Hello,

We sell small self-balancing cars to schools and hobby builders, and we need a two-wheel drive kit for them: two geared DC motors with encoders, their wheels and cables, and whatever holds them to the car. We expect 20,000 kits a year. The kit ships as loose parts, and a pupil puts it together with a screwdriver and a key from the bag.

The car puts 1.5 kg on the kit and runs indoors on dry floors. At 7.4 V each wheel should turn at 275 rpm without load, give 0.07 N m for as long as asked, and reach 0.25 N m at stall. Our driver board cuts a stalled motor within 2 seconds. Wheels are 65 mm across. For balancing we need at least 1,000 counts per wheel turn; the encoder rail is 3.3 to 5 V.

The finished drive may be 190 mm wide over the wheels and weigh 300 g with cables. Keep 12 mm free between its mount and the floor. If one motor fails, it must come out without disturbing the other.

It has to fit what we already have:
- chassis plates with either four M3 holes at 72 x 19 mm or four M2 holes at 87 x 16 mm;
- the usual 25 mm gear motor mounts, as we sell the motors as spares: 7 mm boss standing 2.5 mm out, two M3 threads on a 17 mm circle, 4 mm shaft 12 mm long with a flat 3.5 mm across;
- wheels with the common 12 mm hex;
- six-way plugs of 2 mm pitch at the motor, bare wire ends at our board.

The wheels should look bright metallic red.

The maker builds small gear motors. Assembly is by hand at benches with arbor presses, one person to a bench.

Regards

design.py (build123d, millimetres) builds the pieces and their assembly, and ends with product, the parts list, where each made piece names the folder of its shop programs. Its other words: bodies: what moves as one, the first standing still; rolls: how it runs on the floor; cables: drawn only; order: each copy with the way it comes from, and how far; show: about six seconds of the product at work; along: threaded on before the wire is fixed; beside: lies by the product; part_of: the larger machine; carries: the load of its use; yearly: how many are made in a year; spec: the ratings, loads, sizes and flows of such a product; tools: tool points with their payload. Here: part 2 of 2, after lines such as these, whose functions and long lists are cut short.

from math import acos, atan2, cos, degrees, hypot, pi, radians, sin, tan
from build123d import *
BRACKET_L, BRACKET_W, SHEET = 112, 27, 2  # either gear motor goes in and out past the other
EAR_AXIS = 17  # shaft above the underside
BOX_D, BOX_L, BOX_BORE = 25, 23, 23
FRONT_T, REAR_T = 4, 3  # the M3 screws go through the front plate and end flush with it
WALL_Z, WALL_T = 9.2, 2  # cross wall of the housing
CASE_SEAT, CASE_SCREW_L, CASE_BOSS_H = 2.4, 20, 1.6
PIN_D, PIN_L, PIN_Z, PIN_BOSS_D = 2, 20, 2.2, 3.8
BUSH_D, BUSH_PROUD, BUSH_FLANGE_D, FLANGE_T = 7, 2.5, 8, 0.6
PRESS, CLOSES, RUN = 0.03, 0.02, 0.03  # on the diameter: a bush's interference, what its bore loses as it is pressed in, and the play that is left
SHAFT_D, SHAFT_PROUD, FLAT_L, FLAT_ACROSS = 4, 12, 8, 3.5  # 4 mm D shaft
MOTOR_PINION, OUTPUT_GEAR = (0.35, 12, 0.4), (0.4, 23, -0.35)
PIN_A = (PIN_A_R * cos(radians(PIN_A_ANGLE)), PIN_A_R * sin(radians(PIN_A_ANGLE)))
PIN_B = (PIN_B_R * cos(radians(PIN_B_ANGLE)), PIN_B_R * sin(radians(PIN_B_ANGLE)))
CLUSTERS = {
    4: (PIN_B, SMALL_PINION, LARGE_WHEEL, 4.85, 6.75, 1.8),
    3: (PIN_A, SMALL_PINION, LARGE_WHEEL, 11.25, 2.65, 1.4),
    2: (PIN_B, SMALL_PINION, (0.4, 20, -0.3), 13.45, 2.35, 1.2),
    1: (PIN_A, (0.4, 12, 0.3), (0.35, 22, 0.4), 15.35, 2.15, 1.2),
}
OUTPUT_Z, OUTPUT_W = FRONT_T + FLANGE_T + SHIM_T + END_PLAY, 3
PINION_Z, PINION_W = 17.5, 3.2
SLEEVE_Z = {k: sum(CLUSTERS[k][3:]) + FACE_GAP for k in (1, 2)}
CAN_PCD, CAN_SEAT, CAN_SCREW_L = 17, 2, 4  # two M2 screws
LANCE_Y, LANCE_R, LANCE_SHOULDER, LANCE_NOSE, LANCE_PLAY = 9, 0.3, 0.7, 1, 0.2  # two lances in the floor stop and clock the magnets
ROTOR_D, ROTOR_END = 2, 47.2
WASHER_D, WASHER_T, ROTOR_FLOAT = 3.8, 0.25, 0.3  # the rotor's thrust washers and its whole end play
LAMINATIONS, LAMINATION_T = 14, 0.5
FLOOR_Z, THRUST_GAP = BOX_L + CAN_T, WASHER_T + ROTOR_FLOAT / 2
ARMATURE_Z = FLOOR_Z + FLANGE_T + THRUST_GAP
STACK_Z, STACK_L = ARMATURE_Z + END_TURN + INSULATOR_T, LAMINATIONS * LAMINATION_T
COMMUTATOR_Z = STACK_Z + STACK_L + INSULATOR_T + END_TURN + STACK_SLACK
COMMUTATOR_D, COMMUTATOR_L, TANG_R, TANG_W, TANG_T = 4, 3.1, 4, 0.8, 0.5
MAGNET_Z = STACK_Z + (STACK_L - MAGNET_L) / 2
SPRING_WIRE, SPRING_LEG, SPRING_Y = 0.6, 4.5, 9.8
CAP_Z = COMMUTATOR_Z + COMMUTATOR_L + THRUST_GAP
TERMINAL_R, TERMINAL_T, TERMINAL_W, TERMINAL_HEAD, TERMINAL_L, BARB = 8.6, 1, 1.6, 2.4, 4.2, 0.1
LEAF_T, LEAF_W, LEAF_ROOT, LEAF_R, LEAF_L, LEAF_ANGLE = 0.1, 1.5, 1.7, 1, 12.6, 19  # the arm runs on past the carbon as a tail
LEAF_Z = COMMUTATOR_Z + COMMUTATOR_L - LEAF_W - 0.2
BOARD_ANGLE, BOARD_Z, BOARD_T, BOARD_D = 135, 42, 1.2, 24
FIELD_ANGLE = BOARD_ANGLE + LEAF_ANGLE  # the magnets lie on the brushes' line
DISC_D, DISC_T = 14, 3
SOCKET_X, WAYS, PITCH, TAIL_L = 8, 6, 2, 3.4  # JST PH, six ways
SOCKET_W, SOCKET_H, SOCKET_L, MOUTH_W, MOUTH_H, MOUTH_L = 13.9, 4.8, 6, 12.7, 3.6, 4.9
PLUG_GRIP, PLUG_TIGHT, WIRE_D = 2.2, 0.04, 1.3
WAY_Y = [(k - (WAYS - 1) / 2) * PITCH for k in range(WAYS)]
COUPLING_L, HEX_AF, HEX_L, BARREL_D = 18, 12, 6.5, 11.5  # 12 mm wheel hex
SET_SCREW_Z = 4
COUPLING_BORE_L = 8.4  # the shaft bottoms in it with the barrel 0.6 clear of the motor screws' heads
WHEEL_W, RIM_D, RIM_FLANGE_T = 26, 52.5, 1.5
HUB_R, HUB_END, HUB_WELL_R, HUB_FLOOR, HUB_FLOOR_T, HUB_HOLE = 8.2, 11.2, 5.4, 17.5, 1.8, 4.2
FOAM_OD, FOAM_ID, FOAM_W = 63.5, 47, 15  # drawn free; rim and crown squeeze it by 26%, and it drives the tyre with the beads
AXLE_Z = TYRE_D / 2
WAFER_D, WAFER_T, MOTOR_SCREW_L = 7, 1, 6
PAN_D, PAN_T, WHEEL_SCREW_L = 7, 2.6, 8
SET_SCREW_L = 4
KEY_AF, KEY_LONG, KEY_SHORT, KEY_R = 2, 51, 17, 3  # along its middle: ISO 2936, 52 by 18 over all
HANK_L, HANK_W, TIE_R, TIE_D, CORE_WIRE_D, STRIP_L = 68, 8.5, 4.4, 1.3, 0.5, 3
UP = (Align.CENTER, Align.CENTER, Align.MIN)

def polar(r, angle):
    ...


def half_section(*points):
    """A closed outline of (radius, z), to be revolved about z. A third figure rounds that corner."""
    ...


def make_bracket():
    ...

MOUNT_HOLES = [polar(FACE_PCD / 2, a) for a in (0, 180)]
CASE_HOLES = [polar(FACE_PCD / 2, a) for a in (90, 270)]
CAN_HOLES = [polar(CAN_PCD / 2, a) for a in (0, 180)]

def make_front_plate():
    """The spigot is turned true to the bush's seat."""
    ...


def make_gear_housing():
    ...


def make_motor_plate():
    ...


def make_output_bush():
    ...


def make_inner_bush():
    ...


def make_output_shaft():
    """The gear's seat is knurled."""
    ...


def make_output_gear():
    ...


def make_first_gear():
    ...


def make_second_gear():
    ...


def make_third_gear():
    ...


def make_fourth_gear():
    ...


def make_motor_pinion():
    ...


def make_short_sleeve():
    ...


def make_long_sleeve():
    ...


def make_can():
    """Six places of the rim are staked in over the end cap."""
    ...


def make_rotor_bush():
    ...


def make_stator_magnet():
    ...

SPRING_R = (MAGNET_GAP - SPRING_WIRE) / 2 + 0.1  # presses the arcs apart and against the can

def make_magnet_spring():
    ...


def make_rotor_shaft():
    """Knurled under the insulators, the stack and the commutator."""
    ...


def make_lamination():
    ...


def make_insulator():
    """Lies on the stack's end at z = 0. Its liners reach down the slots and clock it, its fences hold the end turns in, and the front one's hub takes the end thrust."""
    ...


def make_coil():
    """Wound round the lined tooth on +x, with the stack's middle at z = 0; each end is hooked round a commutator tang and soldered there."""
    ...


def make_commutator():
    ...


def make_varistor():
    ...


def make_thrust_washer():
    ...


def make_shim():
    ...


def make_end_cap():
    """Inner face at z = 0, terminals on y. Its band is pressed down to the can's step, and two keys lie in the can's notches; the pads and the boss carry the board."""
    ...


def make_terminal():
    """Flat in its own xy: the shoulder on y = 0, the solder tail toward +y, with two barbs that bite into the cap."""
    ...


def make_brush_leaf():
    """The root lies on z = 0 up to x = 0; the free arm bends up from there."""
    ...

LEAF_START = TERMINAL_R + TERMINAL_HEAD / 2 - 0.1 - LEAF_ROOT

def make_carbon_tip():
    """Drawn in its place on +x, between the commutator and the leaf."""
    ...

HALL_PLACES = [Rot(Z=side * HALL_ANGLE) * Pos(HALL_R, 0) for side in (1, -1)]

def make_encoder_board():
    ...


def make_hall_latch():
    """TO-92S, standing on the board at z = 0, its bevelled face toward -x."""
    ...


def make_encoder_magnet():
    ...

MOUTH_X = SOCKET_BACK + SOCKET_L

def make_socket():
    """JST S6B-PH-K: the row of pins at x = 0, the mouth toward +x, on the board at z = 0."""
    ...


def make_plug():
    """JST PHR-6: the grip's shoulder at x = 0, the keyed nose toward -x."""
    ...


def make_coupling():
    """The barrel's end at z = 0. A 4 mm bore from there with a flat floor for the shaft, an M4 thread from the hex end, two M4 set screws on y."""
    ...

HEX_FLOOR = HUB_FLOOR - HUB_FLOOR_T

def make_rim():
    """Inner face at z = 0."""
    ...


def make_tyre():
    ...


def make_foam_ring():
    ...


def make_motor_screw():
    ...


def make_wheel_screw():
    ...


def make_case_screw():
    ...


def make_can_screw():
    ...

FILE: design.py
def make_set_screw():
    with BuildPart() as part:
        revolve(half_section((0, -SET_SCREW_L), (1.5, -SET_SCREW_L), (2, 0.5 - SET_SCREW_L), (2, -0.3), (1.7, 0), (0, 0)), Axis.Z)
        with BuildSketch():
            RegularPolygon(KEY_AF / 2, 6, major_radius=False)
        extrude(amount=-1.6, mode=Mode.SUBTRACT)
    return part.part


def make_gear_pin():
    with BuildPart() as pin:
        Cylinder(PIN_D / 2, PIN_L, align=UP)
        chamfer(pin.edges().filter_by(GeomType.CIRCLE), 0.2)
    return pin.part


def make_hex_key():
    """Lies on a flat; the long arm points to +x."""
    with BuildPart() as key:
        with BuildLine():
            FilletPolyline((0, KEY_SHORT), (0, 0), (KEY_LONG, 0), radius=KEY_R)
        with BuildSketch(Plane.XZ.offset(-KEY_SHORT)):
            RegularPolygon(KEY_AF / 2, 6, major_radius=False)
        sweep()
    return key.part


# ================================================================ places
# The kit is sold as loose parts; here it is put together, with its spare screws and key beside it

FACE_X = BRACKET_L / 2 - SHEET
SIDES = {"left": -1, "right": 1}
UNITS = [Plane((s * FACE_X, 0, AXLE_Z), x_dir=(0, -s, 0), z_dir=(-s, 0, 0)).location for s in SIDES.values()]
FLIP = Rot(Y=180)
BOARD = Rot(Z=BOARD_ANGLE)
FIELD = Rot(Z=FIELD_ANGLE)
HALVES = [Rot(Z=0), Rot(Z=180)]
SPRING_PLACES = [FIELD * half * Pos(0, SPRING_Y, MAGNET_Z + LANCE_NOSE + 0.1) for half in HALVES]
ON_BOARD = BOARD * Pos(Z=BOARD_Z + BOARD_T)
PLUG = ON_BOARD * Pos(SOCKET_X + MOUTH_X, 0, SOCKET_H / 2)
COUPLING = Pos(Z=COUPLING_BORE_L - SHAFT_PROUD) * FLIP
WHEEL = COUPLING * Pos(Z=COUPLING_L - HEX_FLOOR)
HANKS = [Pos(x, y, TIE_R + TIE_D) * Rot(Z=angle) for x, y, angle in ((-18, -92, -100), (16, -76, -75))]
CABLE_WAYS = [[(-31, 55, -5), (-47, 34, -72)], [(19, 61, 90), (4, 73, 0), (-23, 56, -55), (-34, 30, -70)]]  # y, z and climb of each bundle
SPARES = Pos(48, -92)
PAN_TILT = degrees(atan2(PAN_D / 2 - 2, WHEEL_SCREW_L - 0.5))  # lying on its head and its tip


def meshed(driven_at, driven, angle, driver_at, driver):
    """The angle at which a gear's teeth fall into those of the gear that it drives."""
    line = degrees(atan2(driver_at[1] - driven_at[1], driver_at[0] - driven_at[0]))
    return line + 180 + 180 / driver[1] - (angle - line) * driven[1] / driver[1]


def gear_places():
    places, at, gear, angle = {}, (0, 0), OUTPUT_GEAR, 0
    for stage, (pin, pinion, wheel, z, *_) in CLUSTERS.items():
        at, gear, angle = pin, wheel, meshed(at, gear, angle, pin, pinion)
        places[stage] = Pos(*pin, z) * Rot(Z=angle)
    places[0] = Pos(Z=PINION_Z) * Rot(Z=meshed(at, gear, angle, (0, 0), MOTOR_PINION))
    return places


GEARS = gear_places()


def on_both(piece, *places):
    """The copies of a piece in the left gear motor, then those in the right one."""
    return [unit * place * piece for unit in UNITS for place in places or [Pos()]]


if __name__ == "__main__":
    motor_screw, wheel_screw, set_screw = make_motor_screw(), make_wheel_screw(), make_set_screw()
    assembly = Compound(children=[
        Location((0, 0, AXLE_Z - EAR_AXIS)) * make_bracket(),  # Bracket-1
        *on_both(make_front_plate()),  # Front plate
        *on_both(make_gear_housing()),  # Gear housing
        *on_both(make_motor_plate()),  # Motor plate
        *on_both(make_output_bush(), Pos(Z=FRONT_T)),  # Output bush
        *on_both(make_inner_bush(), Pos(Z=WALL_Z) * FLIP),  # Inner bush
        *on_both(make_gear_pin(), Pos(*PIN_A, PIN_Z), Pos(*PIN_B, PIN_Z)),  # Gear pin
        *on_both(make_shim(), Pos(Z=FRONT_T + FLANGE_T)),  # Shim
        *on_both(make_output_shaft()),  # Output shaft
        *on_both(make_output_gear(), Pos(Z=OUTPUT_Z)),  # Output gear
        *on_both(make_fourth_gear(), GEARS[4]),  # Fourth gear
        *on_both(make_third_gear(), GEARS[3]),  # Third gear
        *on_both(make_second_gear(), GEARS[2]),  # Second gear
        *on_both(make_first_gear(), GEARS[1]),  # First gear
        *on_both(make_motor_pinion(), GEARS[0]),  # Motor pinion
        *on_both(make_short_sleeve(), Pos(*PIN_A, SLEEVE_Z[1])),  # Short sleeve
        *on_both(make_long_sleeve(), Pos(*PIN_B, SLEEVE_Z[2])),  # Long sleeve
        *on_both(make_case_screw(), *[Pos(*p, CASE_SEAT) * FLIP for p in CASE_HOLES]),  # Case screw
        *on_both(make_can_screw(), *[Pos(*p, BOX_L - CAN_SEAT) * FLIP for p in CAN_HOLES]),  # Can screw
        *on_both(make_can(), FIELD * Pos(Z=BOX_L)),  # Can
        *on_both(make_rotor_bush(), Pos(Z=FLOOR_Z), Pos(Z=CAP_Z + FLANGE_T) * FLIP),  # Rotor bush
        *on_both(make_stator_magnet(), *[FIELD * half * Pos(Z=MAGNET_Z) for half in HALVES]),  # Stator magnet
        *on_both(make_magnet_spring(), *SPRING_PLACES),  # Magnet spring
        *on_both(make_rotor_shaft(), Pos(Z=PINION_Z)),  # Rotor shaft
        *on_both(make_lamination(), *[Pos(Z=STACK_Z + k * LAMINATION_T) for k in range(LAMINATIONS)]),  # Lamination
        *on_both(make_insulator(), Pos(Z=STACK_Z) * Rot(X=180), Pos(Z=STACK_Z + STACK_L)),  # Insulator
        *on_both(make_coil(), *[Pos(Z=STACK_Z + STACK_L / 2) * Rot(Z=120 * k) for k in range(3)]),  # Coil
        *on_both(make_commutator(), Pos(Z=COMMUTATOR_Z)),  # Commutator
        *on_both(make_varistor(), Pos(Z=COMMUTATOR_Z + TANG_T)),  # Varistor
        *on_both(make_thrust_washer(), *[Pos(Z=z - (THRUST_GAP + WASHER_T) / 2) for z in (ARMATURE_Z, CAP_Z)]),  # Thrust washer
        *on_both(make_end_cap(), BOARD * Pos(Z=CAP_Z)),  # End cap
        *on_both(make_terminal(), *[BOARD * half * Plane.YZ.offset(-TERMINAL_T / 2).location * Pos(TERMINAL_R, CAP_Z) for half in HALVES]),  # Terminal
        *on_both(make_brush_leaf(), *[BOARD * half * Plane((TERMINAL_T / 2, LEAF_START, LEAF_Z + LEAF_W / 2), (0, -1, 0), (1, 0, 0)).location for half in HALVES]),  # Brush leaf
        *on_both(make_carbon_tip(), *[FIELD * half * Pos(Z=LEAF_Z + LEAF_W / 2) for half in HALVES]),  # Carbon tip
        *on_both(make_encoder_board(), BOARD * Pos(Z=BOARD_Z)),  # Encoder board
        *on_both(make_hall_latch(), *[ON_BOARD * place for place in HALL_PLACES]),  # Hall latch
        *on_both(make_socket(), ON_BOARD * Pos(SOCKET_X, 0)),  # Socket
        *on_both(make_encoder_magnet(), Pos(Z=ROTOR_END - DISC_T)),  # Encoder magnet
        *on_both(make_plug(), PLUG),  # Plug
        *on_both(make_coupling(), COUPLING),  # Coupling
        *on_both(make_rim(), WHEEL),  # Rim
        *on_both(make_tyre(), WHEEL),  # Tyre
        *on_both(make_foam_ring(), WHEEL * Pos(Z=(WHEEL_W - FOAM_W) / 2)),  # Foam ring
        *on_both(motor_screw, *[Pos(*p, -SHEET) * FLIP for p in MOUNT_HOLES]),  # Motor screw
        *on_both(set_screw, *[COUPLING * Pos(Z=SET_SCREW_Z) * Rot(X=-90 * side) * Pos(Z=tip + SET_SCREW_L) for side, tip in ((1, FLAT_ACROSS - (SHAFT_D - RUN) / 2), (-1, (SHAFT_D - RUN) / 2))]),  # Set screw
        *on_both(wheel_screw, WHEEL * Pos(Z=HUB_FLOOR)),  # Wheel screw
        SPARES * Pos(-95, 40, WAFER_T) * FLIP * motor_screw,  # Motor screw-5
        SPARES * Pos(48, 24, PAN_D / 2 * cos(radians(PAN_TILT))) * Rot(X=PAN_TILT - 90) * wheel_screw,  # Wheel screw-3
        SPARES * Pos(22, 8, 2) * Rot(X=90) * set_screw,  # Set screw-5
        SPARES * Pos(0, 0, KEY_AF / 2) * make_hex_key(),  # Hex key-1
    ])


# ================================================================ product


def made(folder, material, finish, **more):
    return {"folder": folder, "material": material, "finish": finish, **more}


def bought(name, material, finish, grams, **more):
    return {"bought": name, "material": material, "finish": finish, "grams": grams, **more}


def male(d, pitch, length):
    return [{"male": True, "d": d, "pitch": pitch, "from": [0, 0, 0], "to": [0, 0, -length]}]


GEAR_STEEL, BRIGHT = "alloy steel 42CrMo4", "zinc steel"
PIECES = {
    "Bracket": made("bracket", "aluminium 5052-H32", "black anodised"),
    "Front plate": made("front_plate", "zinc", "zinc"),
    "Gear housing": made("gear_housing", "zinc", "zinc"),
    "Motor plate": made("motor_plate", "zinc", "zinc"),
    "Output bush": made("output_bush", "sintered bronze", "bronze"),
    "Inner bush": made("inner_bush", "sintered bronze", "bronze"),
    "Gear pin": bought("hardened dowel pin ISO 8734 2 m6 x 20", "bearing steel 100Cr6", "steel", 0.49),
    "Shim": bought("shim ring DIN 988 4 x 8 x 0.3", "steel", "steel", 0.09),
    "Output shaft": made("output_shaft", "stainless steel 420", "stainless steel"),
    "Output gear": made("output_gear", GEAR_STEEL, "dark steel"),
    "Fourth gear": made("fourth_gear", GEAR_STEEL, "dark steel"),
    "Third gear": made("third_gear", GEAR_STEEL, "dark steel"),
    "Second gear": made("second_gear", GEAR_STEEL, "dark steel"),
    "First gear": made("first_gear", GEAR_STEEL, "dark steel"),
    "Motor pinion": made("motor_pinion", GEAR_STEEL, "dark steel"),
    "Short sleeve": made("short_sleeve", "brass C360", "brass"),
    "Long sleeve": made("long_sleeve", "brass C360", "brass"),
    # Case and can screws go in with thread-locker, and so should the user's; it is no piece here
    "Case screw": {"bought": "ISO7045 M2x20"},
    "Can screw": {"bought": "ISO7045 M2x4"},
    "Can": made("can", "steel DC01", BRIGHT, set=True),
    "Rotor bush": made("rotor_bush", "sintered bronze", "bronze"),
    "Stator magnet": bought("ferrite arc magnet Y30, R11.15 x R9 x 8", "ferrite", "dark grey plastic", 2.2),
    "Magnet spring": made("magnet_spring", "spring steel", "steel", flexible=True),
    "Rotor shaft": made("rotor_shaft", "stainless steel 420", "stainless steel"),
    "Lamination": made("lamination", "electrical steel M400-50A", "steel"),
    "Insulator": made("insulator", "PA6", "white plastic"),
    "Coil": bought("enamelled copper winding wire 0.15 mm, 180 turns", "copper", "copper", 0.85),
    "Commutator": bought("commutator, 3 segments, 4 x 2 x 3.1, with locating legs", "copper", "copper", 0.15),
    "Varistor": bought("ring varistor 8 x 4.2 x 0.6, 3 electrodes, 12 V", "ceramic", "dark grey plastic", 0.1),
    "Thrust washer": bought("nylon thrust washer 2.1 x 3.8 x 0.25", "PA6", "white plastic", 0.01),
    "End cap": made("end_cap", "PA6-GF30", "black plastic"),
    "Terminal": made("terminal", "brass C260", "brass"),
    "Brush leaf": made("brush_leaf", "phosphor bronze", "bronze", flexible=True),
    "Carbon tip": bought("copper-graphite brush tip 1.5 x 1.8", "copper graphite", "black plastic", 0.01),
    "Encoder board": made("encoder_board", "FR4", "green"),
    "Hall latch": bought("Hall latch TO-92S, 3.3 to 5 V", "epoxy", "black plastic", 0.12),
    "Socket": bought("JST S6B-PH-K socket, 6 ways, 2 A", "PA6", "white plastic", 0.4),
    "Encoder magnet": bought("flexible NBR-bonded ferrite encoder magnet 14 x 3 for a 2 mm shaft, 22 poles", "ferrite in rubber NBR", "#2e2b2c plastic", 1.6),
    "Plug": bought("JST PHR-6 plug with crimp contacts, 2 A", "PA6", "white plastic", 0.5),
    "Coupling": made("coupling", "brass C360", "brass"),
    "Rim": made("rim", "ABS", "#d0163f gloss metallic paint"),
    "Tyre": made("tyre", "rubber NR", "black rubber"),
    "Foam ring": made("foam_ring", "foam", "dark grey foam"),
    "Motor screw": bought("wafer head screw M3x6, cross recess", "steel", "nickel", 0.6, threads=male(3, 0.5, MOTOR_SCREW_L)),
    "Set screw": {"bought": "ISO4026 M4x4", "finish": "blackened steel"},
    "Wheel screw": bought("pan head screw JIS B1111 M4x8, cross recess", "steel", "nickel", 1.3, threads=male(4, 0.7, WHEEL_SCREW_L)),
    "Hex key": bought("hex key ISO 2936, 2 mm", "steel", "blackened steel", 1.9),
}
PAYLOAD_KG, RATED_TORQUE, STALL_TORQUE, FREE_RPM, VOLTS = 1.5, 0.07, 0.25, 275, 7.4
STAGES = {4: "Fourth gear", 3: "Third gear", 2: "Second gear", 1: "First gear"}
WIRE_COLOURS = ["red", "black", "yellow", "green", "blue", "white"]


def drive_unit(n, side):
    """Bodies, joins, joints, couples, drive and order of one gear motor with its wheel."""
    unit, s = UNITS[n], SIDES[side]
    one = lambda piece: f"{piece}-{n + 1}"
    some = lambda piece, count=2: [f"{piece}-{n * count + k + 1}" for k in range(count)]
    point = lambda place: list((unit * place).position)
    way = lambda place: list((unit * place).z_axis.direction)
    rear, front = [-s, 0, 0], [s, 0, 0]
    put = lambda copies, source, travel: {"put": copies if isinstance(copies, list) else [copies], "from": source, "travel": travel}
    group = lambda name, first, *steps: {"group": f"{side} {name}", "steps": [{"put": [first]}, *steps]}
    built = lambda name: f"@{side} {name}"
    wheel, rotor = f"{side} wheel", f"{side} rotor"
    gears = {stage: f"{side} {name.lower()}" for stage, name in STAGES.items()}
    stack, bushes, washers = some("Lamination", LAMINATIONS), some("Rotor bush"), some("Thrust washer")
    brushes = list(zip(some("Terminal"), some("Brush leaf"), some("Carbon tip")))

    bodies = {
        wheel: [*map(one, ["Output shaft", "Output gear", "Coupling", "Rim", "Tyre", "Foam ring", "Wheel screw"]), *some("Set screw")],
        rotor: [*map(one, ["Rotor shaft", "Motor pinion", "Commutator", "Varistor", "Encoder magnet"]), *stack, *some("Insulator"), *some("Coil", 3)],
        **{gears[stage]: [one(name)] for stage, name in STAGES.items()},
    }
    joins = [
        [one("Output bush"), one("Front plate"), "press"], [one("Inner bush"), one("Gear housing"), "press"], [one("Output gear"), one("Output shaft"), "press"],
        *[[pin, one("Front plate"), "press"] for pin in some("Gear pin")],
        [bushes[0], one("Can"), "press"], [bushes[1], one("End cap"), "press"], [one("End cap"), one("Can"), "press"], [one("Can"), one("End cap"), "stake"],
        *[[magnet, one("Can"), "glue"] for magnet in some("Stator magnet")],
        *[[copy, one("Rotor shaft"), "press"] for copy in [*stack, *some("Insulator"), one("Commutator"), one("Motor pinion"), one("Encoder magnet")]],
        *[[copy, one("Commutator"), "solder"] for copy in [*some("Coil", 3), one("Varistor")]],
        # Each leaf is spot welded to its terminal between 0.8 mm electrodes, before the terminal goes into the cap.
        *[join for terminal, leaf, carbon in brushes for join in ([terminal, one("End cap"), "press"], [leaf, terminal, "weld"], [carbon, leaf, "solder"])],
        *[[copy, one("Encoder board"), "solder"] for copy in [*some("Terminal"), *some("Hall latch"), one("Socket")]],
        # The plug has a friction lock and pulls out by hand; the tyre's beads are stretched over the rim's flanges
        [one("Plug"), one("Socket"), "press"], [one("Tyre"), one("Rim"), "press"],
    ]
    hinge = lambda name, place: {"name": name, "type": "hinge", "on": "frame", "moves": name, "at": point(place), "axis": [1, 0, 0]}
    joints = [hinge(wheel, Pos()), *[hinge(gears[stage], GEARS[stage]) for stage in STAGES], hinge(rotor, Pos(Z=STACK_Z))]
    couples, joint, copy, teeth = [], wheel, one("Output gear"), OUTPUT_GEAR[1]
    for stage, (_, pinion, large, *_) in CLUSTERS.items():
        couples.append({"follows": gears[stage], "drive": joint, "ratio": -teeth / pinion[1], "between": [one(STAGES[stage]), copy]})
        joint, copy, teeth = gears[stage], one(STAGES[stage]), large[1]
    couples.append({"follows": rotor, "drive": joint, "ratio": -teeth / MOTOR_PINION[1], "between": [one("Motor pinion"), copy]})
    # The torques hold at 7.4 V; the speed is that without load.
    drives = [{"joint": wheel, "by": [one("Can"), one("Rotor shaft")], "rated": RATED_TORQUE, "peak": STALL_TORQUE, "speed": FREE_RPM * 6}]
    springs = [{"copy": copy, **{end: ["frame", point(spring_place * Pos(X=leg * SPRING_R))] for end, leg in (("from", 1), ("to", -1))}} for copy, spring_place in zip(some("Magnet spring"), SPRING_PLACES)]
    order = [
        # The stack is locked together in the stamping die, and goes onto the shaft in one stroke, to a gauge from the shaft's end.
        group("stack", stack[0], *[put(copy, rear, 2) for copy in stack[1:]]),
        group("armature", one("Rotor shaft"), put(built("stack"), rear, 22), put(some("Insulator")[0], front, 15), put(some("Insulator")[1], rear, 18), put(one("Commutator"), rear, 14),
              *[{"put": [coil], "in_place": "wound"} for coil in some("Coil", 3)], put(one("Varistor"), rear, 12), put(washers[0], front, 9), put(washers[1], rear, 9)),
        *[group(f"brush {k + 1}", terminal, put(leaf, way(BOARD * half * Rot(Y=90)), 5), put(carbon, way(FIELD * half * Rot(Y=-90)), 3)) for k, ((terminal, leaf, carbon), half) in enumerate(zip(brushes, HALVES))],
        group("cap", one("End cap"), put(bushes[1], front, 8), put(built("brush 1"), front, 10), put(built("brush 2"), front, 10)),
        group("encoder", one("Encoder board"), put(some("Hall latch"), rear, 5), put(one("Socket"), rear, 5)),
        # Two pins in the cap's slots hold the brushes 4.4 apart until it is home; they are drawn out before the can is staked.
        # The encoder magnet is pushed on flush with the shaft's end.
        group("motor", one("Can"), put(bushes[0], rear, 22), put(some("Stator magnet"), rear, 18), put(some("Magnet spring"), rear, 18), put(built("armature"), rear, 26), put(built("cap"), rear, 13),
              put(one("Motor plate"), front, 8), put(some("Can screw"), front, 8), put(one("Motor pinion"), front, 5), put(built("encoder"), rear, 7), put(one("Encoder magnet"), rear, 5)),
        group("output", one("Output shaft"), put(one("Output gear"), front, 21)),
        group("housing", one("Gear housing"), put(one("Inner bush"), front, 8)),
        group("gear motor", one("Front plate"), put(one("Output bush"), rear, 8), put(some("Gear pin"), rear, 5), put(one("Shim"), rear, 19), put(built("output"), rear, 36), put(built("housing"), rear, 20),
              *[put(one(name), rear, 19) for name in STAGES.values()], put([one("Short sleeve"), one("Long sleeve")], rear, 7), put(built("motor"), rear, 7), put(some("Case screw"), front, 24)),
        group("road wheel", one("Rim"), put(one("Foam ring"), front, 22), put(one("Tyre"), front, 28)),
    ]
    fitting = [
        {"put": [built("gear motor")], "path": [[-s * (SHAFT_PROUD + 0.2), 0, 0], [0, 0, 35]]}, put(some("Motor screw"), front, 14), put(one("Coupling"), front, 10),
        put(some("Set screw")[0], [0, 0, 1], 6), put(some("Set screw")[1], [0, 0, -1], 6), put(built("road wheel"), front, 18), put(one("Wheel screw"), front, 18), put(one("Plug"), way(BOARD * Rot(Y=90)), 8),
    ]
    return {"bodies": bodies, "joins": joins, "joints": joints, "couples": couples, "drives": drives, "springs": springs, "order": order, "fitting": fitting}


def through(frame, point, way):
    return ["frame", list((frame * Pos(*point)).position), list(((frame * Pos(*way)).position - frame.position).normalized())]


def wire(n, k):
    """Wire k of a cable: out of the plug, down to its hank, three times through the tie, and out to its stripped end."""
    plug, hank = UNITS[n] * PLUG, HANKS[n]
    a, b = polar(1.08 * WIRE_D, 60 * k)  # its place in the round bundle
    points = [through(plug, (x, WAY_Y[k], 0), (1, 0, 0)) for x in (PLUG_GRIP - 1.5, PLUG_GRIP + 2)]
    points += [through(Pos(plug.position.X, y, z) * Rot(X=-slope), (a, 0, b), (0, -1, 0)) for y, z, slope in CABLE_WAYS[n]]
    strands = [polar(1.65, angle) for angle in (90, 210, 330)]
    waist = lambda turn, heading: through(hank, (0, strands[turn][0] + a, strands[turn][1] + b), (heading, 0, 0))
    reach, wide = HANK_L / 2 - HANK_W, HANK_W + a
    loop = lambda end: [through(hank, (end * reach, -wide, b - 1), (end, 0, 0)), through(hank, (end * (reach + wide), 0, b - 1), (0, 1, 0)), through(hank, (end * reach, wide, b - 1), (-end, 0, 0))]
    points += [through(hank, (-reach, a, 5 + b), (1, 0, -0.4)), waist(0, 1), *loop(1), waist(1, -1), *loop(-1), waist(2, 1),
               through(hank, (reach, 1.5 * a, 3 + b), (1, 0, 0)), through(hank, (HANK_L / 2 + 6 + k % 3, 2.6 * a, 3 + b), (1, 0.1 * a, 0))]
    return {"d": WIRE_D, "finish": f"{WIRE_COLOURS[k]} plastic", "through": points}


def stripped(wire):
    """The tinned end of a wire, for the host's terminal."""
    body, end, way = wire["through"][-1]
    return {"d": CORE_WIRE_D, "finish": "tin", "through": [[body, end, way], [body, list(Vector(end) + Vector(way) * STRIP_L), way]]}


def tie(hank):
    """Two turns of twist tie round a hank's waist."""
    return {"d": TIE_D, "finish": "white plastic", "through": [through(hank, (0.8 * (k - 4), *polar(TIE_R, 90 * k - 90)), (0.1, *polar(1, 90 * k))) for k in range(9)]}


LEFT, RIGHT = (drive_unit(n, side) for n, side in enumerate(SIDES))
WIRES = [wire(n, k) for n in range(len(SIDES)) for k in range(WAYS)]
SPARE_PARTS = ["Motor screw-5", "Wheel screw-3", "Set screw-5", "Hex key-1"]

product = {
    "name": "310 two-wheel drive kit with Hall encoders",
    "yearly": 20000,
    "part_of": "two-wheel balancing car",
    "pieces": PIECES,
    "bodies": {"frame": ["Bracket-1"], **LEFT["bodies"], **RIGHT["bodies"]},
    **{key: LEFT[key] + RIGHT[key] for key in ("joins", "joints", "couples", "drives", "springs")},
    "rolls": {"along": [0, 1, 0], "wheels": [["left wheel", "Tyre-1"], ["right wheel", "Tyre-2"]]},
    "beside": SPARE_PARTS,
    # Rails, both from the host, which also has the switch, the fuse and the stop:
    #   7.4 V from two lithium cells through one H-bridge a motor, 0.6 A at the rated torque for any time (winding at 70 C), 0.9 A for a minute,
    #   2 A at a stall, which the host's driver must cut within 2 s:
    #     red and white wire, socket pins 1 and 6, board tracks, terminals, brush leaves, commutator, coils
    # Channels A and B go to the host's counter inputs on the yellow (pin 3) and green (pin 4) wire. There is no brake.
    "cables": [*WIRES, *map(stripped, WIRES), *map(tie, HANKS)],
    "order": [*LEFT["order"], *RIGHT["order"], {"put": ["Bracket-1"]}, *[step for pair in zip(LEFT["fitting"], RIGHT["fitting"]) for step in pair],
              {"put": SPARE_PARTS, "from": [0, 0, 1], "travel": 10}],
    "show": [{"move": {"roll": 210}, "seconds": 3}, {"move": {"roll": 0}, "seconds": 3}],
    "tools": [{"on": "Bracket-1", "at": [0, 0, AXLE_Z - EAR_AXIS], "payload_kg": PAYLOAD_KG}],
    "carries": [{"on": ["Bracket-1"], "newtons": 10 * PAYLOAD_KG}],
    "spec": {"grams": 265, "volts": VOLTS, "watts": 13, "loads": [{"joint": f"{side} wheel", "newton_metres": STALL_TORQUE} for side in SIDES]},
}
